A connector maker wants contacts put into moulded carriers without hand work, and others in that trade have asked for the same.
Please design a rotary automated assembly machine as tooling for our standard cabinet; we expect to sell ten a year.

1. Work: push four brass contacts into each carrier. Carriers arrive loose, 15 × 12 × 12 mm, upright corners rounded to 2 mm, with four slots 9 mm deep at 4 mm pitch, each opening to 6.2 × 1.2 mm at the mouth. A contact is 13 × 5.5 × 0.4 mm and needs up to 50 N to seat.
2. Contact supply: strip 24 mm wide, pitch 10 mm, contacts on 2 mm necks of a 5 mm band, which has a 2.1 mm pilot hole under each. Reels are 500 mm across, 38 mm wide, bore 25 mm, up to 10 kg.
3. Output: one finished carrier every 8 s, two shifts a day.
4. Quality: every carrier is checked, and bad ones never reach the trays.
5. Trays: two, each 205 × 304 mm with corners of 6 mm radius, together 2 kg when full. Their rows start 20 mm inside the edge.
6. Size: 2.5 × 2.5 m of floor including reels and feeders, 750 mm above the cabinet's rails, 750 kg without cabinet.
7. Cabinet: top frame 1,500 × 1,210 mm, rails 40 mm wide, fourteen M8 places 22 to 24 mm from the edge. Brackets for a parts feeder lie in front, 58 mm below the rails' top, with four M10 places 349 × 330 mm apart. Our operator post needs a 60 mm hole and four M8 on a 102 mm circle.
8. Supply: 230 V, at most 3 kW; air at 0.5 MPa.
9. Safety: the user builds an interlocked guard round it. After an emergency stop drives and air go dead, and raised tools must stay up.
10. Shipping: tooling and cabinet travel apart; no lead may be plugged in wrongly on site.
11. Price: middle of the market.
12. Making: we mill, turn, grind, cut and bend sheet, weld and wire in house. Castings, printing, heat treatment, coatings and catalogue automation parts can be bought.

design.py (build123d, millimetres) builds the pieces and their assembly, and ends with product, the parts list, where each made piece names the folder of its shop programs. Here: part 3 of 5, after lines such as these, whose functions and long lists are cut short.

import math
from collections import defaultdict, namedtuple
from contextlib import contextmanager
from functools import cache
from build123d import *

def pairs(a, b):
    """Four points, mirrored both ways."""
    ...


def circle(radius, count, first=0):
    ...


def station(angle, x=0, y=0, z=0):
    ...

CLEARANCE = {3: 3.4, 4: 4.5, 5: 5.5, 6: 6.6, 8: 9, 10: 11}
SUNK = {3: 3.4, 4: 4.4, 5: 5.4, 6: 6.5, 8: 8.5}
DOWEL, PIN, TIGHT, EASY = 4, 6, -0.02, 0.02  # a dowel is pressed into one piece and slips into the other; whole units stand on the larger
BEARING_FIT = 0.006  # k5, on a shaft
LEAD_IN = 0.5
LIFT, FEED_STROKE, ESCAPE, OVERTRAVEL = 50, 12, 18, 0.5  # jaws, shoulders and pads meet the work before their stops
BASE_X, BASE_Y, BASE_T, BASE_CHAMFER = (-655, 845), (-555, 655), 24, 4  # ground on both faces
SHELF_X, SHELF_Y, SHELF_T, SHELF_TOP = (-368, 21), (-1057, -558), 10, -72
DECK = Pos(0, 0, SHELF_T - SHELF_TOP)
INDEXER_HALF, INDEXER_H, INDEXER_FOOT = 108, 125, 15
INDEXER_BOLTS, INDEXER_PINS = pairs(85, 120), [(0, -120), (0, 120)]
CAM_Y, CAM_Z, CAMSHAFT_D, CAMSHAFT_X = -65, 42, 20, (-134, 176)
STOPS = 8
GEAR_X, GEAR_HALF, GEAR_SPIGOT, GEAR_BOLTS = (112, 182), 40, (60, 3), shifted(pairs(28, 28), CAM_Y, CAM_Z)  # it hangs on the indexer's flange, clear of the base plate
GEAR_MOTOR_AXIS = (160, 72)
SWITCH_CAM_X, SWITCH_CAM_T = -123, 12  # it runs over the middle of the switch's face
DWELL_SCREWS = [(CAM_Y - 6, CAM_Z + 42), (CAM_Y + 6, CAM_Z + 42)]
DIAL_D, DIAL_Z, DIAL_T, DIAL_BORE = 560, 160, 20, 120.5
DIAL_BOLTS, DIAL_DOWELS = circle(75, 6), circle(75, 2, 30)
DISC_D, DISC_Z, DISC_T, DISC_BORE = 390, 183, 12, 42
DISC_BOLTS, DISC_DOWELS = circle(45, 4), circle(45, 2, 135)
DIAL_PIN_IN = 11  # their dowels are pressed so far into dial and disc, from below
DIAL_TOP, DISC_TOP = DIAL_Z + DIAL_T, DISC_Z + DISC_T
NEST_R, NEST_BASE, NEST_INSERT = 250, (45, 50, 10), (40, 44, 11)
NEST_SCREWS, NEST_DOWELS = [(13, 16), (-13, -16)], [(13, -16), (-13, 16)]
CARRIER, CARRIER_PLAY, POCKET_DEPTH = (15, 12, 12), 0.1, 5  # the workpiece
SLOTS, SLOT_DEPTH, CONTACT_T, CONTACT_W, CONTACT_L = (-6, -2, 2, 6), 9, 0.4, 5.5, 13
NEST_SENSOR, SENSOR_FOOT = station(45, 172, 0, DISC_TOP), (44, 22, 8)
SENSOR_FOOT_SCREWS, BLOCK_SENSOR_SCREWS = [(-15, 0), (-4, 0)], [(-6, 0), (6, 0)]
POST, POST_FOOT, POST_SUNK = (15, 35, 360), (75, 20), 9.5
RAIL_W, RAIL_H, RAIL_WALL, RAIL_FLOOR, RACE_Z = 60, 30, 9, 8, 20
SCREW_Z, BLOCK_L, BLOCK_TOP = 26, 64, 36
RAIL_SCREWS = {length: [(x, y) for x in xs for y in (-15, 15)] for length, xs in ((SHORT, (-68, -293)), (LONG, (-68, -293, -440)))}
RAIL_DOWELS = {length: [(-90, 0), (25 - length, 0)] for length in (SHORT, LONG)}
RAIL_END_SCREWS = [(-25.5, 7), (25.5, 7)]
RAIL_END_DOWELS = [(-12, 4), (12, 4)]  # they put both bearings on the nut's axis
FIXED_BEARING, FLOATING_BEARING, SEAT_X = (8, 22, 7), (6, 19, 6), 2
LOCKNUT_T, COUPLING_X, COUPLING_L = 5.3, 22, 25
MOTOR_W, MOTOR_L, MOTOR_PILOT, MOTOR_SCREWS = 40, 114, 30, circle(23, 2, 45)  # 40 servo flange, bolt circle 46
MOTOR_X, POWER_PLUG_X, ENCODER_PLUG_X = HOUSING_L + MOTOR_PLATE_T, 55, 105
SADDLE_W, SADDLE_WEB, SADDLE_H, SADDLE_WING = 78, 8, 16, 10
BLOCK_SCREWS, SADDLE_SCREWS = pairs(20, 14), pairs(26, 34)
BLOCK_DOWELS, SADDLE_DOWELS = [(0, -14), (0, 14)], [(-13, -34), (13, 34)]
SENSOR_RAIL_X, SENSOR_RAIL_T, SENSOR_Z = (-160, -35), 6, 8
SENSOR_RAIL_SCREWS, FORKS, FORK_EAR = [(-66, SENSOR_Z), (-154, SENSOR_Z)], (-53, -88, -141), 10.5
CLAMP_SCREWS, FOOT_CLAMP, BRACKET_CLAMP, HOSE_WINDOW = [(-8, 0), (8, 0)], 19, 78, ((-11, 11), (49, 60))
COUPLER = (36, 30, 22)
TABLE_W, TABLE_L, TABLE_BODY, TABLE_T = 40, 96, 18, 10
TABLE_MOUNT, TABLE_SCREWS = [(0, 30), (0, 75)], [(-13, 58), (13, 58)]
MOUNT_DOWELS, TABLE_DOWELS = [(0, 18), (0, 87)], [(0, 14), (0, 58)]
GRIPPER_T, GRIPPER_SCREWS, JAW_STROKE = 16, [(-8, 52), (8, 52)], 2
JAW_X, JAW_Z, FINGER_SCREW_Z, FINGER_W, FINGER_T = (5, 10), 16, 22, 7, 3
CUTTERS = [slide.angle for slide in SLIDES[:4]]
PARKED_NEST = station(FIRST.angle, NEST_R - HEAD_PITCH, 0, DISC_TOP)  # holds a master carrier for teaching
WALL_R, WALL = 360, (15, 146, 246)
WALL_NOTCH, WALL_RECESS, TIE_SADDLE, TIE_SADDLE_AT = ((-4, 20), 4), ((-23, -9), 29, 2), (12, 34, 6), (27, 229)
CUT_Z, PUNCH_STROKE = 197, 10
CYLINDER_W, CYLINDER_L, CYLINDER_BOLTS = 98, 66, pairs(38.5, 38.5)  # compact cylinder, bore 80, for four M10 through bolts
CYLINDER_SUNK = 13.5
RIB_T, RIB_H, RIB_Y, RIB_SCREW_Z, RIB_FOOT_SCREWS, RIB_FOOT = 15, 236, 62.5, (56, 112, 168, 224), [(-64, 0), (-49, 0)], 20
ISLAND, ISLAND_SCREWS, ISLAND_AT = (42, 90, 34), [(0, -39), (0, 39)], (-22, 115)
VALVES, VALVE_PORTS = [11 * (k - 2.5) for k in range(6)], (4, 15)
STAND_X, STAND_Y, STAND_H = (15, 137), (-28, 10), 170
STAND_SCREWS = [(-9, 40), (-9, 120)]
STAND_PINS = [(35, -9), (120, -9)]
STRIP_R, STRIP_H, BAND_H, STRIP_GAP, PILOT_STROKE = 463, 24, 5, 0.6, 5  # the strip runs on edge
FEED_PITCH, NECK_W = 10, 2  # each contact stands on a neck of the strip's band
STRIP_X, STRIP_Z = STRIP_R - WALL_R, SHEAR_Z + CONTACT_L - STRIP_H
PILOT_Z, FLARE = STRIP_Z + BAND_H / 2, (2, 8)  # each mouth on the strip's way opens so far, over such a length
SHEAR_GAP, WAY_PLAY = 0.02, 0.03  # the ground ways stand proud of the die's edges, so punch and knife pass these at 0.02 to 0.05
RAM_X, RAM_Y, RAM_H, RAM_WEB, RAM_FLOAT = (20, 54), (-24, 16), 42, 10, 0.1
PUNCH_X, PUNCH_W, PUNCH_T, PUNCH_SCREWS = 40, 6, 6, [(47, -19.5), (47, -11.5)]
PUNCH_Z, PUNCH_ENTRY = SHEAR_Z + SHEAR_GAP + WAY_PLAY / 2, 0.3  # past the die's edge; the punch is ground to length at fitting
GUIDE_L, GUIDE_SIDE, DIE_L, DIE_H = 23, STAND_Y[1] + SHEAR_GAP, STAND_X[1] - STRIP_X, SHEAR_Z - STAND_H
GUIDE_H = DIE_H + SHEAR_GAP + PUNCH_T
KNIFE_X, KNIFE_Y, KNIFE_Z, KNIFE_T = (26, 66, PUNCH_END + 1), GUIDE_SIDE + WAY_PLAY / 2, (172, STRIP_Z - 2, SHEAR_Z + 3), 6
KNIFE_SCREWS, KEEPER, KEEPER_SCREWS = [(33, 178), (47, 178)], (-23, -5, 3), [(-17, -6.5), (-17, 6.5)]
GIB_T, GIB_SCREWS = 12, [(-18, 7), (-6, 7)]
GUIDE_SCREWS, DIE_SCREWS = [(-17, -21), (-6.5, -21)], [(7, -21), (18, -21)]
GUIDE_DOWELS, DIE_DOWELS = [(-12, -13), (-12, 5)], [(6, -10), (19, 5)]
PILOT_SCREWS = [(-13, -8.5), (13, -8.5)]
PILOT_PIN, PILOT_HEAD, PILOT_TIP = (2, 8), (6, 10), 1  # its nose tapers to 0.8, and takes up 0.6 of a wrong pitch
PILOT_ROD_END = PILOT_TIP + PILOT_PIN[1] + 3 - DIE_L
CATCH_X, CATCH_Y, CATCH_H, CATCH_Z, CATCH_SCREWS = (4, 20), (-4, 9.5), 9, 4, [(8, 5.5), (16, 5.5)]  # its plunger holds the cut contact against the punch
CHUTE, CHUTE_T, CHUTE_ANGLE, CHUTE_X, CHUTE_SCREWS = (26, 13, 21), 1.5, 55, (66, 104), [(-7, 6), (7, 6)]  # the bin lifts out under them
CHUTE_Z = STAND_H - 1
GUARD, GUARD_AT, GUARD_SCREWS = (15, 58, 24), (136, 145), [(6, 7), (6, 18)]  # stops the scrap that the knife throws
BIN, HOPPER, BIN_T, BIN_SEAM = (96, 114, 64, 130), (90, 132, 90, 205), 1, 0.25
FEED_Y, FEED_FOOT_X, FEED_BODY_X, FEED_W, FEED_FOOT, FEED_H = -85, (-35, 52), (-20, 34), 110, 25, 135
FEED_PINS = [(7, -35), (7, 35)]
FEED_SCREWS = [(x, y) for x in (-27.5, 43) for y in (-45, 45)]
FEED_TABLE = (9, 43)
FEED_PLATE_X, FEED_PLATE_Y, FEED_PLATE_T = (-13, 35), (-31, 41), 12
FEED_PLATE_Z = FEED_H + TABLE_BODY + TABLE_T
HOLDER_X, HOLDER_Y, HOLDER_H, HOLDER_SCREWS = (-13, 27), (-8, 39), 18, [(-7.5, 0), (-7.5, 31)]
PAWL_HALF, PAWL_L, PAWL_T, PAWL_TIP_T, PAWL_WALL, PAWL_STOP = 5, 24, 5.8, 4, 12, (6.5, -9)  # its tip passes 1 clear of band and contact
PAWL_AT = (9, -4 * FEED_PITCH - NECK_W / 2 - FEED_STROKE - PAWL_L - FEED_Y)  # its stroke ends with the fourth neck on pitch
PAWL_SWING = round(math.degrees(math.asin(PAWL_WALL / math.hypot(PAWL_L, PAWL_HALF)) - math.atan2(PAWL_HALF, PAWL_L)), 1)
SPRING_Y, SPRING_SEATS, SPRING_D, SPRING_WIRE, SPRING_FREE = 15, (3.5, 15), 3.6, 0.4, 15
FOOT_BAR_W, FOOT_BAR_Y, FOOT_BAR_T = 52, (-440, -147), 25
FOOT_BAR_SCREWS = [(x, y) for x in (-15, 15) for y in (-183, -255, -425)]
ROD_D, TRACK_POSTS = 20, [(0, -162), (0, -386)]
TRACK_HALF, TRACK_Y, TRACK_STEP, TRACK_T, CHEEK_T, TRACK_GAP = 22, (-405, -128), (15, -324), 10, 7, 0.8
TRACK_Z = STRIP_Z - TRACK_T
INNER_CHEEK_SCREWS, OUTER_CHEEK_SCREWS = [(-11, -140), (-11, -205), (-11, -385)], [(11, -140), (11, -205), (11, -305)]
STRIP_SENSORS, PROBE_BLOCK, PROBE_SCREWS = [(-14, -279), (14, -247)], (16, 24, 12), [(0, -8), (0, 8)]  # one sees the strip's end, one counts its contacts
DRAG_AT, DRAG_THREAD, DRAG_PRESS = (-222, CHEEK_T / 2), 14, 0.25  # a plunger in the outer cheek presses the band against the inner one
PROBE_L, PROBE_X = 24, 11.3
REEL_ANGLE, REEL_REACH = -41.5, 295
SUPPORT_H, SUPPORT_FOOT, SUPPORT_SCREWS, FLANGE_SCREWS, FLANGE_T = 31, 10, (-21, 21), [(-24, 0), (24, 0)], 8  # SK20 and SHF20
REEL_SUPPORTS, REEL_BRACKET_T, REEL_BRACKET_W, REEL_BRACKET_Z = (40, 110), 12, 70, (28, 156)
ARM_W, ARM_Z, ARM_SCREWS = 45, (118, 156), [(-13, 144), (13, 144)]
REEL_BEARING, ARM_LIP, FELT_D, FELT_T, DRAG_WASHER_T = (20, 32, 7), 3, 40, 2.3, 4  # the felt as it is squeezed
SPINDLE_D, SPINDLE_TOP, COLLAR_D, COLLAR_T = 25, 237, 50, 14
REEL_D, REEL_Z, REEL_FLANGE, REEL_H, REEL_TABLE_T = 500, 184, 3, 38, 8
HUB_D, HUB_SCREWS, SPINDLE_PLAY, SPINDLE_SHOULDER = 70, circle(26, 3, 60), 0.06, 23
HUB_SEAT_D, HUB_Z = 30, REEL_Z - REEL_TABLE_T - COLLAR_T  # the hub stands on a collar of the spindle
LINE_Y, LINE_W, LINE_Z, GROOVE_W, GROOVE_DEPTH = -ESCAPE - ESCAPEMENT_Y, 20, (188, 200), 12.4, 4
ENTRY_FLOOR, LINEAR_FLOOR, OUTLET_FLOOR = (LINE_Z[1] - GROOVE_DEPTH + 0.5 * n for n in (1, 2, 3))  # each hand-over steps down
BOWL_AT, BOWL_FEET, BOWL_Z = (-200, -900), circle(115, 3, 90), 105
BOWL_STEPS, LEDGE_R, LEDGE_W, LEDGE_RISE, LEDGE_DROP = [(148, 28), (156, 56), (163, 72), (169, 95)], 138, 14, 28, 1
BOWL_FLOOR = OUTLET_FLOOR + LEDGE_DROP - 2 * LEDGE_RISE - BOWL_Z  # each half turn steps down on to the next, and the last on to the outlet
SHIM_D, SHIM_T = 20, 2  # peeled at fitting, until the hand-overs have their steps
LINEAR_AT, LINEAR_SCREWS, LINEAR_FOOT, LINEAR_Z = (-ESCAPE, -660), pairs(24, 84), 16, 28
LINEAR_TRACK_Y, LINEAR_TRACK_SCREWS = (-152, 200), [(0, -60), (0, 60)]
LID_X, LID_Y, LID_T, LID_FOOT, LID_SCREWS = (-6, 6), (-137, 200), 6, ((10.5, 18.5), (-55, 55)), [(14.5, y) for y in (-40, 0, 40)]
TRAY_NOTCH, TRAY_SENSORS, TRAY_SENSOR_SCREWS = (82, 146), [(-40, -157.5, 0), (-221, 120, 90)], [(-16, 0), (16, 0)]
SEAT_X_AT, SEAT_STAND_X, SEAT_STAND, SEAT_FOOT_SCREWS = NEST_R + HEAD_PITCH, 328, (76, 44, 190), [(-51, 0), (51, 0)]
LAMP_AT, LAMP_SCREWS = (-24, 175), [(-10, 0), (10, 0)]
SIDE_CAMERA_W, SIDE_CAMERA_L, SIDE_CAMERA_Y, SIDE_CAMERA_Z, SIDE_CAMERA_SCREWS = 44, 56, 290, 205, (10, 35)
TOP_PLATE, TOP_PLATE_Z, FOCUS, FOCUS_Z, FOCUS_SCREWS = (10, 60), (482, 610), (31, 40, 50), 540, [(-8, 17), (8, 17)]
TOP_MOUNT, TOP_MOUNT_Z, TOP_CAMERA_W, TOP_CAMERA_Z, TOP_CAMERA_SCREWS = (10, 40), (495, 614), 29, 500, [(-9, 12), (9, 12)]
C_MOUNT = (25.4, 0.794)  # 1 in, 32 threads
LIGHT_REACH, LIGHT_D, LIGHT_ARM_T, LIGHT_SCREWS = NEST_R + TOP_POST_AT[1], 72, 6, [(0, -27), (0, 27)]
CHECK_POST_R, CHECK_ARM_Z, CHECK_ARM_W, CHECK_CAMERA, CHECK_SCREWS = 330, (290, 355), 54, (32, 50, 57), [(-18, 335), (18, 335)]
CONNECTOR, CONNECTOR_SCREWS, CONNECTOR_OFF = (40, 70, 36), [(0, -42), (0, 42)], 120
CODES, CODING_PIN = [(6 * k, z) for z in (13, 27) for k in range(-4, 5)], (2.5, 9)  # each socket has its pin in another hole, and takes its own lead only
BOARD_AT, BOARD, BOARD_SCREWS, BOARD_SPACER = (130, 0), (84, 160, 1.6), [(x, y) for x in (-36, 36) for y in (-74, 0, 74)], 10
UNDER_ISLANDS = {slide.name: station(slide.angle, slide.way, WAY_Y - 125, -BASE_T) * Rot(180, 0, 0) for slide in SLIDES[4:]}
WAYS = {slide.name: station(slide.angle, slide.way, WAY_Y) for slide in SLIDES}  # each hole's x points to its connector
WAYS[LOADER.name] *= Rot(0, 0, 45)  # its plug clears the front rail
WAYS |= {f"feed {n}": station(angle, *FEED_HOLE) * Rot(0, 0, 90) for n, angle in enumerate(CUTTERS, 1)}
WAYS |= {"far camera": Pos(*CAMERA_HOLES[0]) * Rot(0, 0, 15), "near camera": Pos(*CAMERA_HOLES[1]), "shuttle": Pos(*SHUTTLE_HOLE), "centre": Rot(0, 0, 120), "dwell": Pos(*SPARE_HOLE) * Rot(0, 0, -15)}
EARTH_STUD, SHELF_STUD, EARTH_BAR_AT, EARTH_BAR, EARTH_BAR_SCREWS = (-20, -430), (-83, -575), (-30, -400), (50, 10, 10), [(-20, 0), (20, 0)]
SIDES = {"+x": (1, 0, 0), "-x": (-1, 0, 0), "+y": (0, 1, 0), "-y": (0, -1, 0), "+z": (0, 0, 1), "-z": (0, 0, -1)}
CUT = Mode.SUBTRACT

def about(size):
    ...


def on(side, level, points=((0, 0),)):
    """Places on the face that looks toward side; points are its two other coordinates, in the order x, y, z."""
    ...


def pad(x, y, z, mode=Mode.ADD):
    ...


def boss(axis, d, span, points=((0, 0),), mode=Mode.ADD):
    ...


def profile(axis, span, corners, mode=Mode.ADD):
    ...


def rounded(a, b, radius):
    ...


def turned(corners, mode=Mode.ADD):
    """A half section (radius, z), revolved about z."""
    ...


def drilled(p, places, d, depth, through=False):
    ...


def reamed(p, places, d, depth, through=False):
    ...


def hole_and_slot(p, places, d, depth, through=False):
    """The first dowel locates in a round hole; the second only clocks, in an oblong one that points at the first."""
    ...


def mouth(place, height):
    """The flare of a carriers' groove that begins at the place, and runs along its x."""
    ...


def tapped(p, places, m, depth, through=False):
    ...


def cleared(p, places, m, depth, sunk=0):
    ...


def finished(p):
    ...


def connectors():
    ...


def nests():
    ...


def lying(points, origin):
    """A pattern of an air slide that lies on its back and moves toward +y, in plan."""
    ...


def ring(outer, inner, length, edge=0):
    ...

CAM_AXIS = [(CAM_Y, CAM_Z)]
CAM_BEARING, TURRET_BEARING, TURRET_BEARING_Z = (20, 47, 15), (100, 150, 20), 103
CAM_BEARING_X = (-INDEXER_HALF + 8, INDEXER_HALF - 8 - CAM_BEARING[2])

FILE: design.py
@cache
def make_indexer_turret():
    with BuildPart() as p:
        turned([(31, 85), (80, 85), (80, 100), (57, 100), (57, TURRET_BEARING_Z), (50, TURRET_BEARING_Z), (50, 123), (57, 123), (57, 145), (90, 145), (90, DIAL_Z),
                (59.99, DIAL_Z), (59.99, DIAL_Z + 5), (59.5, DIAL_Z + 5.5), (56, DIAL_Z + 5.5), (56, DIAL_Z), (31, DIAL_Z)])
        boss("z", 19, (71.1, 85), circle(-CAM_Y, STOPS, 180 / STOPS))  # cam followers
        hole_and_slot(p, on("+z", DIAL_Z, DIAL_DOWELS), PIN + EASY, 10)
        tapped(p, on("+z", DIAL_Z, DIAL_BOLTS), 8, 15, True)
    return finished(p)


@cache
def make_indexer_camshaft():
    with BuildPart() as p:
        boss("x", CAMSHAFT_D, CAMSHAFT_X)
        boss("x", 26, (CAM_BEARING_X[0] + CAM_BEARING[2], CAM_BEARING_X[1]))
        boss("x", 58, (-45, 45))  # the barrel cam, without the groove that takes the followers
        boss("x", 26, (INDEXER_HALF + 1, GEAR_X[0]))
        pad((GEAR_X[0] + 10, CAMSHAFT_X[1] - 5), about(6), (8, 12.5))  # key
        tapped(p, on("+x", CAMSHAFT_X[1]), 6, 14)
    return finished(p)


@cache
def make_oil_seal():
    return ring(30, CAMSHAFT_D, 7)


@cache
def make_gear_motor():
    middle, nose = sum(GEAR_X) / 2, GEAR_X[0] - GEAR_SPIGOT[1]
    with BuildPart() as p:
        profile("x", GEAR_X, rounded((CAM_Y - GEAR_HALF, CAM_Y + GEAR_HALF), (CAM_Z - GEAR_HALF, 110), 4))
        boss("x", GEAR_SPIGOT[0] - 0.03, (nose, GEAR_X[0]), CAM_AXIS)
        boss("y", 94, (CAM_Y + GEAR_HALF, 130), [GEAR_MOTOR_AXIS])
        boss("y", 100, (130, 185), [GEAR_MOTOR_AXIS])  # brake and fan cover
        pad((GEAR_MOTOR_AXIS[0] - 25, GEAR_MOTOR_AXIS[0] + 25), (20, 80), (110, 142))  # terminal box
        boss("x", 35.2, (nose, GEAR_X[1]), CAM_AXIS, CUT)
        boss("x", 60, (middle - 11, middle + 11), CAM_AXIS, CUT)
        cleared(p, on("+x", GEAR_X[1], GEAR_BOLTS), 6, GEAR_X[1] - GEAR_X[0])
    return finished(p)


@cache
def make_gear_motor_shaft():
    middle = sum(GEAR_X) / 2
    with BuildPart() as p:
        boss("x", 35, GEAR_X)
        boss("x", 58, (middle - 10, middle + 10))  # worm wheel and clutch
        boss("x", CAMSHAFT_D + 0.02, (GEAR_X[0], CAMSHAFT_X[1] + 1), mode=CUT)
        pad((GEAR_X[0], CAMSHAFT_X[1]), about(6.02), (8, 12.8), CUT)
        cleared(p, on("+x", GEAR_X[1]), 6, GEAR_X[1] - CAMSHAFT_X[1])
    return finished(p)


@cache
def make_block_sensor():
    with BuildPart() as p:
        profile("z", (0, 16), rounded(about(18), (-14, 6), 1.5))
        cleared(p, on("+z", 16, BLOCK_SENSOR_SCREWS), 3, 16, 6)
    return finished(p)


# ---------------------------------------------------------------- Ball screw stages and servos

@cache
def make_stage_rail(length):
    inner = RAIL_W / 2 - RAIL_WALL
    with BuildPart() as p:
        pad((-length, 0), about(RAIL_W), (0, RAIL_H))
        pad((-length, 0), (-inner, inner), (RAIL_FLOOR, RAIL_H), CUT)
        boss("x", 5, (-length, 0), [(-inner, RACE_Z), (inner, RACE_Z)], CUT)  # raceways
        for side in (-1, 1):
            for z in (17, 24):
                pad((-length, 0), sorted((side * RAIL_W / 2, side * (RAIL_W / 2 - 1.5))), (z, z + 2), CUT)
        tapped(p, on("+x", 0, RAIL_END_SCREWS) + on("-x", -length, RAIL_END_SCREWS), 5, 10)
        reamed(p, on("+x", 0, RAIL_END_DOWELS) + on("-x", -length, RAIL_END_DOWELS), DOWEL + TIGHT / 2, 8)
        tapped(p, on("-z", 0, RAIL_SCREWS[length]), 4, RAIL_FLOOR, True)
        hole_and_slot(p, on("-z", 0, RAIL_DOWELS[length]), DOWEL + EASY, 6)
        tapped(p, on("+y", RAIL_W / 2, SENSOR_RAIL_SCREWS), 3, 6.5)
    return finished(p)


@cache
def make_nut_block():
    inner = RAIL_W / 2 - RAIL_WALL
    with BuildPart() as p:
        pad(about(BLOCK_L), about(2 * inner - 0.4), (RAIL_FLOOR + 1, BLOCK_TOP))
        boss("x", 4.96, about(BLOCK_L), [(-inner, RACE_Z), (inner, RACE_Z)])  # ball rows
        boss("x", 12.1, about(BLOCK_L), [(0, SCREW_Z)], CUT)
        tapped(p, on("+z", BLOCK_TOP, BLOCK_SCREWS), 4, 8)
        reamed(p, on("+z", BLOCK_TOP, BLOCK_DOWELS), DOWEL + TIGHT / 2, 8)
    return finished(p)


@cache
def make_ball_screw(length):
    with BuildPart() as p:
        boss("x", 12, (-length + 4, -4))
        boss("x", 10, (-length, 0))
        boss("x", 12, (0, SEAT_X))
        boss("x", FIXED_BEARING[0], (SEAT_X, COUPLING_X + 10))
        boss("x", FLOATING_BEARING[0] + BEARING_FIT, (-length - FLOATING_BEARING[2], -length))
    return finished(p)


@cache
def make_coupling():
    with BuildPart() as p:
        boss("x", 20, (0, 8))
        boss("x", 17, (8, COUPLING_L - 8))  # disc pack
        boss("x", 20, (COUPLING_L - 8, COUPLING_L))
        boss("x", 8, (0, COUPLING_L), mode=CUT)
        for x in (0, COUPLING_L - 8):
            pad((x, x + 8), (0, 10), about(1), CUT)
            boss("z", 4.5, (5, 10), [(x + 4, 6.5)], CUT)
    return finished(p)


@cache
def make_servo_case():
    half = MOTOR_W / 2
    with BuildPart() as p:
        profile("x", (0, MOTOR_L), rounded(about(MOTOR_W - 1.2), about(MOTOR_W - 1.2), 3))
        for span in ((0, 14), (15, 70), (71, 88), (89, MOTOR_L - 2)):
            profile("x", span, rounded(about(MOTOR_W), about(MOTOR_W), 3))
        for y, z in pairs(half - 4, half - 4):
            pad((5, MOTOR_L), (y - 4, y + 4), (z - 4, z + 4), CUT)
        boss("x", MOTOR_PILOT - 0.02, (-2.5, 0))
        boss("y", 13, (half - 1, half + 9), [(POWER_PLUG_X, 0)])
        pad((ENCODER_PLUG_X - 9, ENCODER_PLUG_X + 7), (half - 1, half + 8), about(20))
        boss("y", 6, (half, half + 30), [(ENCODER_PLUG_X, 0)])
        boss("x", 8.1, (-2.5, 95), mode=CUT)
        boss("x", 30, (14, 70), mode=CUT)
        boss("x", 30, (92, 106), mode=CUT)
        cleared(p, on("+x", 5, MOTOR_SCREWS), 4, 5)
    return finished(p)


@cache
def make_servo_stator():
    with BuildPart() as p:
        boss("x", 30, (16, 68))
        boss("x", 18, (16, 68), mode=CUT)
    return finished(p)


@cache
def make_servo_rotor():
    with BuildPart() as p:
        boss("x", 8, (-25, 98))
        boss("x", 17, (18, 66))
        boss("x", 24, (97, 98))  # encoder disc
    return finished(p)


@cache
def make_servo_encoder():
    with BuildPart() as p:
        boss("x", 30, (101, 102.6))
        pad((99, 101), (6, 12), about(6))
    return finished(p)


@cache
def make_fork_sensor():
    gap = (SADDLE_W - RAIL_W) / 2 - SENSOR_RAIL_T
    with BuildPart() as p:
        pad((-7, 7), (0, 15), (-6, 16))
        pad((-7, 7), (gap - 1.5, gap + 3.5), (6, 16), CUT)
        pad((-7, 7), (11, 15), (6, 16), CUT)
        pad((7, 14), (0, 2.5), (-6, 6))
        pad((-6.5, 6.5), (15, 26), (-4, 2))  # plug
        cleared(p, on("+y", 2.5, [(FORK_EAR, 0)]), 3, 2.5)
    return finished(p)


# ---------------------------------------------------------------- Air parts

TABLE_BORES = [(-11, -9), (11, -9)]


@cache
def make_air_slide(stroke):
    half = TABLE_W / 2
    with BuildPart() as p:
        pad(about(TABLE_W), (-TABLE_BODY, 0), (8, TABLE_L))
        for x in (-half, half - 2):
            for y in (-14, -7):
                pad((x, x + 2), (y, y + 3), (8, TABLE_L), CUT)  # switch grooves
        pad((-7, 7), (-16, -2), (TABLE_L, TABLE_L + 6))  # stroke adjuster
        boss("z", 6, (TABLE_L, TABLE_L + 10), [(0, -9)])
        boss("z", 8, (TABLE_L, TABLE_L + 9), [(-14, -9), (14, -9)])  # push-in fittings
        boss("z", 12, (14, 20 + stroke), TABLE_BORES, CUT)
        boss("z", 6.1, (8, 14), TABLE_BORES, CUT)
        cleared(p, on("-y", -TABLE_BODY, TABLE_MOUNT), 4, TABLE_BODY, SUNK[4])
        hole_and_slot(p, on("+y", 0, MOUNT_DOWELS), DOWEL + EASY, 6)
    return finished(p)

@cache
def make_air_table(stroke):
    face = -TABLE_BODY - TABLE_T
    with BuildPart() as p:
        pad(about(TABLE_W), (face, -TABLE_BODY - 0.1), (0, TABLE_L - 4))
        pad(about(TABLE_W), (face, -1), (0, 8))
        boss("z", 6, (8, 14 + stroke), TABLE_BORES)
        boss("z", 11.9, (14 + stroke, 20 + stroke), TABLE_BORES)
        drilled(p, on("-y", face, TABLE_MOUNT), 8, TABLE_T, True)
        tapped(p, on("-y", face, TABLE_SCREWS), 4, TABLE_T - 0.1, True)
        reamed(p, on("-y", face, TABLE_DOWELS), DOWEL + TIGHT / 2, 8)
    return finished(p)


@cache
def make_gripper():
    with BuildPart() as p:
        pad(about(23), about(GRIPPER_T), (36, 69))
        pad(about(30), about(GRIPPER_T), (30, 37))
        boss("z", 7, (69, 77), [(-6, -2), (6, -2)])  # push-in fittings
        pad((-11, 11), (-5, 5), (32, 35), CUT)
        for x in ((-11, JAW_STROKE - JAW_X[0]), (JAW_X[0] - JAW_STROKE, 11)):
            pad(x, (-3, 3), (30, 32), CUT)
        boss("z", 10, (40, 64), mode=CUT)
        cleared(p, on("-y", -GRIPPER_T / 2, GRIPPER_SCREWS), 3, GRIPPER_T, SUNK[3])
    return finished(p)


@cache
def make_gripper_jaw():
    inner, outer = JAW_X
    with BuildPart() as p:
        profile("y", about(5.9), [(inner, JAW_Z), (outer - 1.7, JAW_Z), (outer, JAW_Z + 1.7), (outer, 33), (inner, 33)])
        pad((inner, 11), about(9.9), (32.05, 34.95))
        pad((-0.9, inner), (0.2, 4.95), (32.05, 34.95))  # rack
        tapped(p, on("+x", outer, [(0, FINGER_SCREW_Z)]), 3, outer - inner, True)
    return finished(p)


@cache
def make_cutter_cylinder():
    half = CYLINDER_W / 2
    with BuildPart() as p:
        profile("x", (-CYLINDER_L, 0), rounded(about(CYLINDER_W), about(CYLINDER_W), 7))
        for y in (-38, -30, 26, 34):
            pad((-CYLINDER_L, 0), (y, y + 4), (half - 3, half), CUT)  # switch grooves
        boss("x", 80, (-22 - PUNCH_STROKE - 20, -22), mode=CUT)
        boss("x", 25.1, (-22, 0), mode=CUT)
        boss("z", 14, (-half - 12, -half), [(-14, 0), (-52, 0)])  # push-in fittings
        cleared(p, on("-x", -CYLINDER_L, CYLINDER_BOLTS), 10, CYLINDER_L, CYLINDER_SUNK)
    return finished(p)


@cache
def make_cutter_piston():
    with BuildPart() as p:
        boss("x", 79.9, (-22 - PUNCH_STROKE - 20, -22 - PUNCH_STROKE))
        boss("x", 25, (-22 - PUNCH_STROKE, RAM_X[0]))
        tapped(p, on("+x", RAM_X[0]), 6, 14)
    return finished(p)


@cache
def make_pilot_cylinder():
    with BuildPart() as p:
        pad((0, 5), about(34), (-12.5, 7.5))
        pad((5, 48), about(16), about(15))
        pad((48, 91), about(19), (-7.5, 9.5))
        for y in (-6, 3):
            pad((50, 91), (y, y + 3), (7, 9.5), CUT)  # switch grooves
        boss("x", 10, (55, 61 + PILOT_STROKE), mode=CUT)
        boss("x", 4.1, (0, 55), mode=CUT)
        cleared(p, on("+x", 5, PILOT_SCREWS), 3, 5)
    return finished(p)


@cache
def make_pilot_rod():
    with BuildPart() as p:
        boss("x", 4, (PILOT_ROD_END, 55 + PILOT_STROKE))
        boss("x", 9.9, (55 + PILOT_STROKE, 61 + PILOT_STROKE))
    return finished(p)


@cache
def make_valve_island():
    width, length, height = ISLAND
    with BuildPart() as p:
        pad(about(width), about(length), (0, 10))
        for y in VALVES:
            pad(about(width), (y - 5, y + 5), (10, height - 6))
            pad((-width / 2, -4), (y - 4, y + 4), (height - 6, height))  # solenoid
        boss("z", 8, (height - 6, height), [(x, y) for y in VALVES for x in VALVE_PORTS])
        cleared(p, on("+z", 10, ISLAND_SCREWS), 4, 10)
    return finished(p)


# ---------------------------------------------------------------- Reels, workpiece and feeders

@cache
def make_reel():
    r, bore = REEL_D / 2, SPINDLE_D / 2 + 0.2
    with BuildPart() as p:
        turned([(bore, 0), (r, 0), (r, REEL_FLANGE), (60, REEL_FLANGE), (60, REEL_H - REEL_FLANGE), (r, REEL_H - REEL_FLANGE), (r, REEL_H), (bore, REEL_H)])
    return finished(p)


@cache
def make_strip_coil():
    return ring(2 * REEL_REACH * math.cos(math.radians(REEL_ANGLE)), 120, STRIP_H)  # its free end, along the track, is left out


@cache
def make_carrier():
    x, y, height = CARRIER
    with BuildPart() as p:
        with BuildSketch():
            RectangleRounded(x, y, 2)
        extrude(amount=height)
        chamfer(p.faces().sort_by(Axis.Z)[0].edges(), LEAD_IN)
        for slot in SLOTS:
            pad((slot - 0.25, slot + 0.25), about(CONTACT_W - 0.1), (height - SLOT_DEPTH, height), CUT)  # the contact's barbs bite into its ends
            pad((slot - 0.6, slot + 0.6), about(CONTACT_W + 0.7), (height - 1, height), CUT)
    return finished(p)


@cache
def make_bowl_foot():
    with BuildPart() as p:
        boss("z", 40, (0, 12))
        tapped(p, on("-z", 0), 6, 9.5)
    return finished(p)


BOWL_DRIVE_H = BOWL_Z - SHELF_TOP - SHIM_T


@cache
def make_bowl_base():
    with BuildPart() as p:
        turned([(0, 12), (152, 12), (152, 34), (150, 36), (142, 36), (142, 50), (0, 50)])
    return finished(p)


@cache
def make_bowl_skirt():
    return ring(287, 284, BOWL_DRIVE_H - 42)


@cache
def make_leaf_pack(height, lean, width):
    """Its top leans back, so that the track rises as it swings toward +y, and throws the parts that way."""
    with BuildPart() as p:
        profile("x", about(width), [(lean / 2 - 3, 0), (lean / 2 + 3, 0), (-lean / 2 + 3, height), (-lean / 2 - 3, height)])
    return finished(p)


@cache
def make_feeder_magnet(width, height):
    with BuildPart() as p:
        pad(about(width * 0.5), about(width), (0, height))
        profile("z", (height * 0.3, height * 0.85), rounded(about(width * 0.8), about(width * 1.25), 5))  # coil
    return finished(p)


@cache
def make_bowl_armature():
    with BuildPart() as p:
        boss("z", 260, (-20, 0))
    return finished(p)


@cache
def make_bowl():
    """A cascade bowl: its ledge climbs two turns anticlockwise and leaves along +y."""
    rim, top = BOWL_STEPS[-1]
    outlet, lane = -ESCAPE - BOWL_AT[0], LEDGE_R + 1.5 * LEDGE_W
    with BuildPart() as p:
        for (radius, high), low in zip(BOWL_STEPS, [0] + [step[1] for step in BOWL_STEPS]):
            boss("z", 2 * radius, (low, high))
        with BuildSketch(Plane.XY.offset(top)):
            Circle(rim)
            Rectangle(rim, 2 * rim, align=(Align.MAX, Align.CENTER), mode=Mode.INTERSECT)
        extrude(amount=30)
        for half_turn in range(-2, 4):
            side, radius = (-1) ** half_turn, LEDGE_R + LEDGE_W * (half_turn / 2 + 0.25)
            centre, climbs = side * LEDGE_W / 4, half_turn >= 0
            floor = BOWL_FLOOR + climbs * (LEDGE_RISE * (half_turn + 0.5) - LEDGE_DROP) / 2
            slope = side * climbs * (LEDGE_RISE / 2 + LEDGE_DROP) / (2 * radius - LEDGE_W)
            with BuildPart(mode=CUT):
                boss("z", 2 * radius, (BOWL_FLOOR - 5, top + 40), [(0, centre)])
                profile("x", sorted((0, side * 200)), [(y, floor + slope * (y - centre)) for y in (-200, 200)] + [(200, 200), (-200, 200)], Mode.INTERSECT)
        turned([(0, BOWL_FLOOR - 2), (LEDGE_R - 16, BOWL_FLOOR - 2), (LEDGE_R - 16, BOWL_FLOOR + 1), (34, 52), (34, 58), (0, 58)])
        end = LINEAR_AT[1] + LINEAR_TRACK_Y[0] - 1 - BOWL_AT[1]
        for width, low, mode in ((LINE_W, LINE_Z[0], Mode.ADD), (GROOVE_W, OUTLET_FLOOR, CUT)):
            with BuildSketch(Plane.XY.offset(low - BOWL_Z)) as way:
                with Locations((outlet - lane, 0)):
                    Circle(lane + width / 2)
                    Circle(lane - width / 2, mode=CUT)
                    Rectangle(2 * lane, 2 * lane, align=(Align.MIN, Align.MAX), mode=Mode.INTERSECT)
                with Locations((0, -lane)):
                    Rectangle(outlet - lane, width, align=(Align.MIN, Align.CENTER))
                with Locations((outlet, 0)):
                    Rectangle(width, end, align=(Align.CENTER, Align.MIN))
            extrude(way.sketch, OUTLET_FLOOR + GROOVE_DEPTH - low, mode=mode)
        mouth(Pos(0, -lane, OUTLET_FLOOR - BOWL_Z), GROOVE_DEPTH)
    return finished(p)


LINEAR_H = LINE_Z[0] - LINEAR_Z


@cache
def make_linear_base():
    with BuildPart() as p:
        pad(about(70), about(190), (0, LINEAR_FOOT))
        pad(about(60), about(152), (LINEAR_FOOT, 30))
        pad(about(50), about(146), (30, 48))
        with BuildSketch():
            with Locations(*[(0, y) for x, y in LINEAR_SCREWS[:2]]):
                SlotOverall(60, CLEARANCE[6])  # the track is set sideways to the entry rail
        extrude(amount=LINEAR_FOOT, mode=CUT)
    return finished(p)


@cache
def make_linear_cheek():
    with BuildPart() as p:
        profile("x", (0, 3), [(-73, 34), (73, 34), (73, 70), (55, 128, 6), (-68, 128, 6), (-73, 70)])
        with BuildSketch(Plane.YZ):
            with Locations((35, 98)):
                SlotOverall(26, 12)
            with Locations((-15, 88), (-15, 104)):
                SlotOverall(18, 5)
        extrude(amount=3, mode=CUT)
        boss("x", 9, (-3, 6), [(y, 55) for y in (-56, 0, 56)])
    return finished(p)


@cache
def make_linear_top():
    with BuildPart() as p:
        pad(about(50), about(170), (LINEAR_H - 28, LINEAR_H - 14))
        pad(about(62), about(150), (LINEAR_H - 14, LINEAR_H))
        for x in (-31, 19):
            pad((x, x + 12), about(150), (LINEAR_H, LINEAR_H + 6))
        tapped(p, on("+z", LINEAR_H, LINEAR_TRACK_SCREWS + LID_SCREWS), 4, 10)
    return finished(p)


# ---------------------------------------------------------------- Cameras, sensors and connectors

@cache
def make_side_camera():
    half = SIDE_CAMERA_W / 2
    with BuildPart() as p:
        profile("y", (0, SIDE_CAMERA_L), rounded(about(SIDE_CAMERA_W), about(SIDE_CAMERA_W), 3))
        boss("y", C_MOUNT[0], (0, 6), mode=CUT)
        boss("y", 12, (SIDE_CAMERA_L, SIDE_CAMERA_L + 6), [(-10, 0), (10, 0)])
        tapped(p, on("+x", half, [(y, 0) for y in SIDE_CAMERA_SCREWS]) + on("-x", -half, [(y, 0) for y in SIDE_CAMERA_SCREWS]), 4, 6)
    return finished(p)


@cache
def make_side_lens():
    with BuildPart() as p:
        turned([(0, -4), (C_MOUNT[0] / 2, -4), (C_MOUNT[0] / 2, 0), (15, 0), (15, 14), (18, 14), (18, 22), (17, 23), (18, 24), (18, 34), (16, 36), (16, 170), (15, 170), (15, 175), (0, 175)])
    return finished(p)


@cache
def make_lens_hood():
    with BuildPart() as p:
        turned([(15, 170), (17.5, 170), (17.5, 225), (15, 225)])
    return finished(p)


@cache
def make_side_lamp():
    with BuildPart() as p:
        pad(about(34), (-8, 0), (-8, 22))
        profile("y", (-16, 0), rounded(about(34), (22, 70), 2))
        cleared(p, on("-y", -8, LAMP_SCREWS), 4, 8)
    return finished(p)


@cache
def make_focus_stage():
    t, width, height = FOCUS
    with BuildPart() as p:
        pad((0, t / 2 - 0.5), about(width), about(height))
        pad((0, t), about(width - 12), about(height))
        pad((t / 2 + 0.5, t), about(width), about(height))
        boss("y", 16, (width / 2, width / 2 + 12), [(t - 9, 0)])
        tapped(p, on("-x", 0, FOCUS_SCREWS) + on("+x", t, FOCUS_SCREWS), 4, 9)
    return finished(p)


@cache
def make_top_camera():
    with BuildPart() as p:
        profile("z", (0, 42), rounded(about(TOP_CAMERA_W), about(TOP_CAMERA_W), 2))
        boss("z", C_MOUNT[0], (0, 6), mode=CUT)
        boss("z", 11, (42, 48), [(0, -7), (0, 7)])
        tapped(p, on("-x", -TOP_CAMERA_W / 2, TOP_CAMERA_SCREWS), 3, 5)
    return finished(p)


@cache
def make_top_lens():
    with BuildPart() as p:
        turned([(0, -48), (14, -48), (14, -30), (13, -29), (14, -28), (14, -8), (13.5, -8), (13.5, 0), (C_MOUNT[0] / 2, 0), (C_MOUNT[0] / 2, 4), (0, 4)])
    return finished(p)


@cache
def make_ring_light():
    with BuildPart() as p:
        turned([(18, 0), (33, 0), (33, -16), (29, -16), (18, -8)])
        tapped(p, on("+z", 0, LIGHT_SCREWS), 4, 7.5)
    return finished(p)


@cache
def make_check_camera():
    x, y, height = CHECK_CAMERA
    with BuildPart() as p:
        profile("z", (CHECK_ARM_Z[0], CHECK_ARM_Z[0] + height), rounded(about(x), about(y), 2))
        boss("z", 26, (236, CHECK_ARM_Z[0]))
        cleared(p, on("-x", -x / 2, CHECK_SCREWS), 4, x, SUNK[4] + 1)
    return finished(p)


@cache
def make_check_light():
    return ring(44, 18, 14, 1)


@cache
def make_tray_sensor():
    with BuildPart() as p:
        pad(about(24), about(9), (0, 6))
        pad(about(40), about(9), (0, 2))
        cleared(p, on("+z", 2, TRAY_SENSOR_SCREWS), 3, 2)
    return finished(p)


@cache
def make_hose_coupler():
    x, y, height = COUPLER
    with BuildPart() as p:
        profile("z", (-height, 0), rounded(about(x), (7 - y, 7), 3))
        tapped(p, on("+z", 0, CLAMP_SCREWS), 4, 10)
    return finished(p)


@cache
def make_earth_lug():
    with BuildPart() as p:
        boss("z", 9, (0, 1))
        pad((-12, -4.2), about(4), (0, 4))
        cleared(p, on("+z", 1), 4, 1)
    return finished(p)


@cache
def make_earth_bar():
    x, y, height = EARTH_BAR
    with BuildPart() as p:
        pad(about(x), about(y), (0, height))
        cleared(p, on("+z", height, EARTH_BAR_SCREWS), 4, height)
        drilled(p, on("+z", height, [(way, 0) for way in (-8, 2, 10)]), 3.5, 6)  # screw ways: the cabinet's earth lead, shelf and base plate
    return finished(p)


@cache
def make_lock_washer():
    return ring(8, 4.3, 1)  # DIN 6798, pressed flat


@cache
def make_connector():
    x, y, height = CONNECTOR
    with BuildPart() as p:
        profile("z", (0, 4), rounded(about(x), about(y + 26), 4))
        profile("z", (4, height), rounded(about(x), about(y), 4))
        pad((x / 2, x / 2 + 8), about(y - 12), (8, height - 4))  # keyed socket for the cabinet's lead
        pad((x / 2 + 2, x / 2 + 8), about(y - 16), (10, height - 6), CUT)
        cleared(p, on("+z", 4, CONNECTOR_SCREWS), 4, 4)
        boss("x", CODING_PIN[0], (x / 2 - 2, x / 2 + 2), CODES, CUT)
    return finished(p)


# ---------------------------------------------------------------- Where each copy goes, in the order of assembly

FRAME = "frame"
places, bodies, steps = defaultdict(list), {FRAME: []}, [[]]
joins, joints, stops, couples, springs, drives, tools, cables = [], [], [], [], [], [], [], []
UPRIGHT = Plane(origin=(0, 0, 0), x_dir=(-1, 0, 0), z_dir=(0, 1, 0)).location  # z toward +y, y up
HANGING = Plane(origin=(0, 0, 0), x_dir=(1, 0, 0), z_dir=(0, 1, 0)).location  # z toward +y, y down
LYING = Plane(origin=(0, 0, 0), x_dir=(-1, 0, 0), z_dir=(0, -1, 0)).location  # an air slide on its back


def spot(place, *point):
    return [round(v, 3) for v in (DECK * place * Pos(*point or (0, 0, 0))).position]


def toward(place, side, length=1):
    return [round(v * length, 5) for v in (place * Pos(*SIDES.get(side, side))).position - place.position]


def copy(name, place, body=FRAME):
    places[name].append(DECK * place)
    label = f"{name}-{len(places[name])}"
    bodies.setdefault(body, []).append(label)
    return label


def step(labels, place, side="+z", travel=120, pins=0):
    """With pins, it ends its way by so much along the place's -z, on to dowels."""
    way = {"path": [toward(place, "+z", pins), toward(place, side, travel)]} if pins else {"from": toward(place, side), "travel": travel}
    steps[-1].append({"put": list(labels), **way})
    return labels


def put(name, place, body=FRAME, side="+z", travel=120):
    return step([copy(name, place, body)], place, side, travel)[0]


def screws(m, length, place, seats, body=FRAME, name="Screw"):
    return step([copy(f"{name} M{m}x{length}", place * seat, body) for seat in seats], place * seats[0], travel=length + 10)


def dowels(d, length, place, seats, host, body=FRAME):
    pins = step([copy(f"Dowel {d}x{length}", place * seat, body) for seat in seats], place * seats[0], travel=length + 10)
    joins.extend([pin, host, "press"] for pin in pins)
    return pins


def base_pins(place, points):
    dowels(PIN, 20, place, on("+z", -10, points), "Base plate-1")


@contextmanager
def aside(name, place, side="+z", travel=450, pins=0):
    """What is put meanwhile is built on the bench, and then goes in as one."""
    steps.append([])
    yield
    group = {"group": name, "steps": steps.pop()}
    steps[-1].append(group)
    step(["@" + name], place, side, travel, pins)


def joint(name, kind, base, place, side, span=None, ends=()):
    joints.append({"name": name, "type": kind, "on": base, "moves": name, "at": spot(place), "axis": toward(place, side), **({"range": list(span)} if span else {})})
    stops.extend({"joint": name, "at": at, "between": list(pair)} for at, pair in zip(span or (), ends))


def air_drive(name, fixed, moving, bore_area, speed):
    """Rated at 0.5 MPa, peak at 0.7."""
    drives.append({"joint": name, "by": [fixed, moving], "rated": round(0.5 * bore_area), "peak": round(0.7 * bore_area), "speed": speed})


def bearing(name, place, fixed, turning, travel=120):
    return step([copy(name + " outer ring", place, fixed), copy(name + " inner ring", place, turning)], place, travel=travel)


def fit_air_slide(kind, stroke, speed, name, place, base, host):
    dowels(DOWEL, 12, place, on("-y", 7, MOUNT_DOWELS), host, base)
    body, table = step([copy(kind + " cylinder", place, base), copy(kind + " table", place, name)], place, "-y", 40)
    screws(4, 20, place, on("-y", SUNK[4] - TABLE_BODY, TABLE_MOUNT), base)
    joint(name, "slide", base, place, "-z", (0, stroke), [(table, body)] * 2)
    air_drive(name, body, table, 2 * math.pi * 6 ** 2, speed)
    if kind != "Escapement":
        dowels(DOWEL, 12, place, on("-y", 7 - TABLE_BODY - TABLE_T, TABLE_DOWELS), table, name)


def fit_support(name, place, post, side="+z"):
    support = put(name, place, side=side, travel=200)
    joins.append([support, post, "clamp"])
    if name == "Flange support":
        screws(5, 20, place, on("+x", 12, [(17, 14)]))
    else:
        screws(5, 20, place, on("+y", 15 - SUNK[5], [(-15, 0)]))


def next_copy(name, later=0):
    return f"{name}-{len(places[name]) + 1 + later}"


def support_screws(place):
    screws(6, 20, place, on("-x", SUPPORT_H - SUPPORT_FOOT, [(y, 0) for y in SUPPORT_SCREWS]))


def fit_nest(place, host, body, base=True):
    lift = NEST_BASE[2] * base
    dowels(DOWEL, 24 if base else 16, place, on("+z", -7, NEST_DOWELS), host, body)
    if base:
        put("Nest base", place, body)
    insert = put("Nest insert", place * Pos(0, 0, lift), body)
    screws(4, 25 if base else 16, place, on("+z", lift + NEST_INSERT[2] - SUNK[4], NEST_SCREWS), body)
    if base:
        joins.append([put("Carrier", place * Pos(0, 0, lift + NEST_INSERT[2] - POCKET_DEPTH), body), insert, "rests"])


def fit_earth_lug(stud):
    put("Lock washer", stud)
    put("Earth lug", stud * Pos(0, 0, 1))
    screws(4, 8, stud, on("+z", 2))


EARTH_LUGS = Pos(*EARTH_STUD, -BASE_T) * Rot(180, 0, 0), Pos(*SHELF_STUD, SHELF_TOP) * Rot(0, 0, -90)


def fit_base():
    with aside("base", Pos()):
        plate = put("Base plate", Pos())
        joins.extend([bush, plate, "glue"] for bush in step([copy("Cable bush", way * Pos(0, 0, -BASE_T)) for way in WAYS.values()], Pos(), "-z", 40))
        for place, code in zip(connectors(), CODES):
            step([copy("Base connector", place), copy("Coding pin", place * on("+x", CONNECTOR[0] / 2 - 2, [code])[0])], place)
            screws(4, 10, place, on("+z", 4, CONNECTOR_SCREWS))
        for place in UNDER_ISLANDS.values():
            put("Valve island", place)
            screws(4, 16, place, on("+z", 10, ISLAND_SCREWS))
        fit_earth_lug(EARTH_LUGS[0])
        bar = Pos(*EARTH_BAR_AT, -BASE_T) * Rot(180, 0, 0)
        put("Earth bar", bar)
        screws(4, 16, bar, on("+z", EARTH_BAR[2], EARTH_BAR_SCREWS))
        under = Pos(*BOARD_AT, -BASE_T) * Rot(180, 0, 0)
        step([copy("Board spacer", under * seat) for seat in on("+z", 0, BOARD_SCREWS)], under)
        put("Junction board", under * Pos(0, 0, BOARD_SPACER))
        screws(3, 6, under, on("+z", BOARD_SPACER + BOARD[2], BOARD_SCREWS))
        for angle in CUTTERS:
            put("Anvil", station(angle, NEST_R), travel=200)
            screws(8, 40, station(angle, NEST_R), on("-z", -BASE_T))


def fit_dial():
    shaft = Pos(0, CAM_Y, CAM_Z)
    unit = [copy("Indexer housing", Pos()), copy("Indexer turret", Pos(), "dial"), copy("Indexer camshaft", shaft, "camshaft")]
    unit += [copy("Turret bearing outer ring", Pos(0, 0, TURRET_BEARING_Z)), copy("Turret bearing inner ring", Pos(0, 0, TURRET_BEARING_Z), "dial")]
    for x, seal in zip(CAM_BEARING_X, (-INDEXER_HALF, INDEXER_HALF - 7)):
        place = on("+x", x, CAM_AXIS)[0]
        unit += [copy("Cam bearing cup", place), copy("Cam bearing cone", place, "camshaft"), copy("Oil seal", on("+x", seal, CAM_AXIS)[0])]
    base_pins(Pos(), INDEXER_PINS)
    step(unit, Pos(), travel=300)
    screws(8, 30, Pos(), on("+z", INDEXER_FOOT, INDEXER_BOLTS))
    motor = step([copy("Gear motor", Pos()), copy("Gear motor shaft", shaft, "camshaft")], Pos(), "+x", 100)
    screws(6, 80, Pos(), on("+x", GEAR_X[1], GEAR_BOLTS))
    screws(6, 16, shaft, on("+x", GEAR_X[1]), "camshaft")
    cam = on("+x", SWITCH_CAM_X, CAM_AXIS)[0]
    put("Switch cam", cam, "camshaft", "-z", 40)
    screws(5, 12, cam, on("-x", -CAMSHAFT_D / 2 - 12, [(0, SWITCH_CAM_T / 2)]), "camshaft", "Set screw")
    dwell = on("-x", -INDEXER_HALF, [(CAM_Y, DWELL_SCREWS[0][1])])[0] * Rot(0, 0, 180)
    put("Proximity switch", dwell, travel=40)
    screws(3, 16, dwell, on("+z", 10, BLOCK_SENSOR_SCREWS))
    joint("dial", "hinge", FRAME, Pos(0, 0, DIAL_Z), "-z")
    joint("camshaft", "hinge", FRAME, shaft, "+x")
    couples.append({"follows": "camshaft", "drive": "dial", "ratio": STOPS, "between": [unit[2], unit[1]], "unit": True})  # the mean ratio; the cam indexes in 270 degrees and locks the dial in 90
    drives.append({"joint": "dial", "by": motor, "rated": 60, "peak": 120, "speed": 90, "brake": True})

    stand = put("Seat stand", Pos(SEAT_STAND_X, 0), travel=250)
    screws(6, 30, Pos(SEAT_STAND_X, 0), on("+z", POST_FOOT[1], SEAT_FOOT_SCREWS))
    fit_nest(Pos(SEAT_X_AT, 0, SEAT_STAND[2]), stand, FRAME, base=False)
    lamp = Pos(SEAT_STAND_X + LAMP_AT[0], -SEAT_STAND[1] / 2, LAMP_AT[1])
    put("Side lamp", lamp, side="-y")
    screws(4, 16, lamp, on("-y", -8, LAMP_SCREWS))

    with aside("dial plate", Pos(), travel=120):
        dial = put("Dial", Pos(0, 0, DIAL_Z), "dial")
        dowels(PIN, 20, Pos(), on("-z", DIAL_Z + DIAL_PIN_IN, DIAL_DOWELS), dial, "dial")
    screws(8, 25, Pos(), on("+z", DIAL_TOP - SUNK[8], DIAL_BOLTS), "dial")
    with aside("fixed disc", Pos(), travel=120):
        disc = put("Fixed disc", Pos(0, 0, DISC_Z))
        dowels(PIN, 20, Pos(), on("-z", DISC_Z + DIAL_PIN_IN, DISC_DOWELS), disc)
    screws(6, 16, Pos(), on("+z", DISC_TOP - SUNK[6], DISC_BOLTS))
    for place in nests():
        fit_nest(place, dial, "dial")
    fit_nest(PARKED_NEST, disc, FRAME)
    put("Sensor foot", NEST_SENSOR)
    screws(4, 12, NEST_SENSOR, on("+z", SENSOR_FOOT[2] - SUNK[4], SENSOR_FOOT_SCREWS))
    switch = NEST_SENSOR * Pos(16, 0, SENSOR_FOOT[2]) * Rot(0, 0, 90)
    put("Nest sensor", switch)
    screws(3, 16, switch, on("+z", 10, BLOCK_SENSOR_SCREWS))


def fit_bin(place, name, size, count):
    with aside(f"bin {count}", place, travel=220):
        floor = put(name + " floor", place)
        walls = [put(name + " wall", place * Rot(0, 0, turn) * Pos(0, -size[2] / 2, BIN_T + BIN_SEAM) * UPRIGHT, side="-z", travel=100) for turn in (0, 180)]
    joins.extend([[floor, walls[0], "weld"], [floor, walls[1], "weld"], [*walls, "weld"], [floor, "Base plate-1", "rests"]])


def fit_cutter(angle, n):
    c, die, punch, pilot = station(angle, WALL_R), station(angle, STRIP_R, 0, STAND_H), f"punch {n}", f"pilot {n}"
    axis = c * Pos(0, 0, CUT_Z)
    base_pins(c, STAND_PINS)
    with aside(f"cutter {n}", c, travel=300):
        put("Cutter wall", c)
        saddle = c * on("+x", WALL[0], [TIE_SADDLE_AT])[0]
        put("Tie saddle", saddle, travel=30)
        screws(4, 12, saddle, on("+z", TIE_SADDLE[2]))
        stand = put("Die stand", c, side="+x")
        screws(8, 20, c, on("-x", SUNK[8], STAND_SCREWS))
        for y in (-RIB_Y, RIB_Y):
            put("Cutter rib", c * Pos(0, y), side="-x")
            screws(6, 20, c, on("+x", WALL[0] - SUNK[6], [(y, z) for z in RIB_SCREW_Z]))
        cylinder, piston = step([copy("Cutter cylinder", axis), copy("Cutter piston", axis, punch)], c, "-x")
        screws(10, 65, axis, on("-x", CYLINDER_SUNK - CYLINDER_L, CYLINDER_BOLTS))
        put("Ram", c, punch)
        put("Ram screw", axis * on("+x", RAM_X[0])[0], punch, travel=45)
        dowels(DOWEL, 12, die, on("+z", -7, GUIDE_DOWELS + DIE_DOWELS), stand)
        put("Punch guide", die)
        screws(4, 40, die, on("+z", GUIDE_H - SUNK[4], GUIDE_SCREWS))
        put("Die", die)
        screws(4, 35, die, on("+z", DIE_H, DIE_SCREWS))
        put("Punch", c * Pos(0, 0, PUNCH_Z), punch)
        screws(4, 16, c, on("+z", PUNCH_Z + PUNCH_T - WAY_PLAY, PUNCH_SCREWS), punch)
        put("Punch keeper", die * Pos(0, 0, GUIDE_H))
        screws(3, 8, die, on("+z", GUIDE_H + KEEPER[2], KEEPER_SCREWS))
        put("Scrap knife", c * Pos(0, KNIFE_Y), punch, "+y", 40)
        screws(4, 16, c, on("+y", KNIFE_Y + KNIFE_T - WAY_PLAY, KNIFE_SCREWS), punch)
        put("Knife gib", die * Pos(0, GUIDE_SIDE), side="+y", travel=40)
        screws(4, 16, die, on("+y", GUIDE_SIDE + GIB_T - SUNK[4], GIB_SCREWS))
        top = die * Pos(0, 0, DIE_H)
        put("Catch block", top, travel=40)
        screws(3, 16, top, on("+z", CATCH_H, CATCH_SCREWS))
        put("Spring plunger", top * on("+x", STRIP_GAP / 2 + PUNCH_ENTRY + 0.05, [(0, CATCH_Z)])[0], travel=30)  # a cut contact presses its nose back by 0.35
        nose = station(angle, STRIP_R + DIE_L, -FEED_PITCH, PILOT_Z)
        with aside(f"pilot cylinder {n}", nose, "+x", 60):
            barrel, pin_rod = step([copy("Pilot cylinder", nose), copy("Pilot rod", nose, pilot)], nose)
            put("Pilot", nose * on("+x", PILOT_TIP - DIE_L)[0], pilot, "-z", 20)
        screws(3, 10, nose, on("+x", 5, PILOT_SCREWS))
        island = c * Pos(ISLAND_AT[0], RIB_Y + RIB_T / 2, ISLAND_AT[1]) * UPRIGHT
        put("Valve island", island)
        screws(4, 20, island, on("+z", 10, ISLAND_SCREWS))
    screws(6, 30, c, on("+z", RIB_FOOT, [(x, y) for x, _ in RIB_FOOT_SCREWS for y in (-RIB_Y, RIB_Y)]))
    joint(punch, "slide", FRAME, axis, "+x", (0, PUNCH_STROKE), [(piston, cylinder)] * 2)
    air_drive(punch, cylinder, piston, math.pi * 40 ** 2, 70)
    joint(pilot, "slide", FRAME, nose, "-x", (0, PILOT_STROKE), [(pin_rod, barrel)] * 2)
    air_drive(pilot, barrel, pin_rod, math.pi * 5 ** 2, 100)


def fit_chutes(angle):
    for x in CHUTE_X:
        place = station(angle, WALL_R + x, STAND_Y[1], CHUTE_Z) * HANGING
        put("Chute", place, travel=45)
        screws(3, 6, place, on("+z", CHUTE_T, CHUTE_SCREWS))
    guard = station(angle, WALL_R + GUARD_AT[0], STAND_Y[1], GUARD_AT[1]) * UPRIGHT
    put("Scrap guard", guard, travel=45)
    screws(3, 6, guard, on("+z", CHUTE_T, GUARD_SCREWS))

def fit_feed(angle, n):
    f, feed, pawl = station(angle, STRIP_R, FEED_Y), f"feed {n}", f"pawl {n}"
    base_pins(f, FEED_PINS)
    stand = put("Feed stand", f, travel=250)
    screws(6, 35, f, on("+z", FEED_FOOT, FEED_SCREWS))
    fit_air_slide("Feed", FEED_STROKE, 50, feed, f * Pos(*FEED_TABLE, FEED_H) * LYING, FRAME, stand)
    put("Feed plate", f * Pos(0, 0, FEED_PLATE_Z), feed)
    screws(4, 16, f, on("+z", FEED_PLATE_Z + FEED_PLATE_T - SUNK[4], lying(TABLE_SCREWS, FEED_TABLE)), feed)
    h = f * Pos(0, 0, FEED_PLATE_Z + FEED_PLATE_T)
    pivot = h * Pos(*PAWL_AT, HOLDER_H)
    with aside(f"pawl holder {n}", h, travel=100):
        holder = put("Pawl holder", h, feed)
        spring = put("Pawl spring", pivot * on("-x", SPRING_SEATS[1], [(SPRING_Y, PAWL_T / 2)])[0], feed, travel=40)
        finger = put("Pawl", pivot * Pos(0, 0, 0.05), pawl, "-x", 40)
        put("Pawl pivot", pivot, feed, travel=30)
        pin, = dowels(3, 10, pivot, on("+z", -5, [PAWL_STOP]), holder, feed)
    screws(4, 20, h, on("+z", HOLDER_H - SUNK[4], HOLDER_SCREWS), feed)  # its slot is set to a strip in the die
    joint(pawl, "hinge", feed, pivot, "-z", (0, PAWL_SWING), [(finger, pin), (finger, holder)])
    springs.append({"copy": spring, "from": [feed, spot(pivot, SPRING_SEATS[1], SPRING_Y, PAWL_T / 2)], "to": [pawl, spot(pivot, SPRING_SEATS[0], SPRING_Y, PAWL_T / 2)]})


def fit_probe(block, place, height, length, sunk=0, body=FRAME):
    put(block, place, body)
    screws(3, length, place, on("+z", height - sunk, PROBE_SCREWS), body)
    put("Fibre head", place * on("+x", PROBE_X, [(0, height - 5)])[0], body, travel=30)
    put("Probe nut", place * on("+x", PROBE_BLOCK[0] / 2, [(0, height - 5)])[0], body, travel=12)


def strip_sensors(angle):
    return [station(angle, STRIP_R + x, y, STRIP_Z + CHEEK_T) * Rot(0, 0, 180 * (x < 0)) for x, y in STRIP_SENSORS]


def fit_track_stand(angle, n):
    t = station(angle, STRIP_R)
    with aside(f"track stand {n}", t, travel=250):
        bar = put("Foot bar", t)
        rods = step([copy("Track post", t * Pos(*point, FOOT_BAR_T)) for point in TRACK_POSTS], t)
    joins.extend([post, bar, "press"] for post in rods)
    screws(6, 30, t, on("+z", FOOT_BAR_T - SUNK[6], FOOT_BAR_SCREWS))
    return rods[1]


def fit_track(angle, n, post):
    t, reel = station(angle, STRIP_R), f"reel {n}"
    a = t * Pos(*TRACK_POSTS[1]) * Rot(0, 0, REEL_ANGLE)
    hub, (_, _, width) = a * Pos(REEL_REACH, 0), REEL_BEARING
    with aside(f"reel arm {n}", a, travel=220):
        put("Reel bracket", a)
        arm = put("Reel arm", hub * Pos(0, 0, ARM_Z[0]), side="+x")
        screws(6, 20, a, on("-x", SUPPORT_H + SUNK[6], ARM_SCREWS))
        for z in REEL_SUPPORTS:
            fit_support("Shaft support", a * Pos(0, 0, z), post, "-x")
            support_screws(a * Pos(0, 0, z))
        rings = [bearing("Reel bearing", hub * Pos(0, 0, ARM_Z[0] + ARM_LIP), FRAME, reel)]
        put("Bearing spacer", hub * Pos(0, 0, ARM_Z[0] + ARM_LIP + width))
        with aside(f"reel spindle {n}", hub, travel=120):  # a stepped sleeve presses on collar and outer ring; the anvil backs the lower inner ring through the arm's lip
            spindle = put("Reel spindle", hub * Pos(0, 0, ARM_Z[1]), reel)
            rings.append(bearing("Reel bearing", hub * on("-z", ARM_Z[1])[0], FRAME, reel))
        joins.extend([[outer, arm, "press"] for outer, inner in rings] + [[inner, spindle, "press"] for outer, inner in rings])
        joins.append([put("Felt washer", hub * Pos(0, 0, ARM_Z[0] - FELT_T), side="-z"), arm, "glue"])
        put("Drag washer", hub * Pos(0, 0, ARM_Z[0] - FELT_T - DRAG_WASHER_T), reel, "-z")
        screws(6, 16, hub, on("-z", ARM_Z[0] - FELT_T - DRAG_WASHER_T), reel)
    joint(reel, "hinge", FRAME, hub * Pos(0, 0, ARM_Z[1]), "-z")  # the strip pulls it round, against the felt
    put("Track bed", t * Pos(0, 0, TRACK_Z))
    screws(6, 16, t, on("+z", STRIP_Z - SUNK[6], TRACK_POSTS))
    for name, pattern in (("Inner cheek", INNER_CHEEK_SCREWS), ("Outer cheek", OUTER_CHEEK_SCREWS)):
        put(name, t * Pos(0, 0, STRIP_Z))
        screws(4, 16, t, on("+z", STRIP_Z + CHEEK_T, pattern))
    put("Spring plunger", t * Pos(0, 0, STRIP_Z) * on("+x", CONTACT_T - TRACK_GAP / 2 - DRAG_PRESS, [DRAG_AT])[0], travel=30)
    for place in strip_sensors(angle):
        fit_probe("Probe block", place, PROBE_BLOCK[2], 16)
    low, high, lock = hub * Pos(0, 0, HUB_Z), hub * Pos(0, 0, REEL_Z + REEL_H), on("+x", (SPINDLE_D - SPINDLE_PLAY) / 2 + 12, [(0, COLLAR_T / 2)])
    with aside(f"reel table {n}", hub, travel=120):
        put("Reel hub", low, reel)
        put("Reel table", low * Pos(0, 0, COLLAR_T), reel)
        screws(4, 20, low, on("-z", 0, HUB_SCREWS), reel)
    screws(5, 12, low, lock, reel, "Set screw")
    step([copy("Reel", hub * Pos(0, 0, REEL_Z), reel), copy("Strip coil", hub * Pos(0, 0, REEL_Z + REEL_FLANGE), reel)], hub)
    put("Reel collar", high, reel)
    screws(5, 12, high, lock, reel, "Set screw")
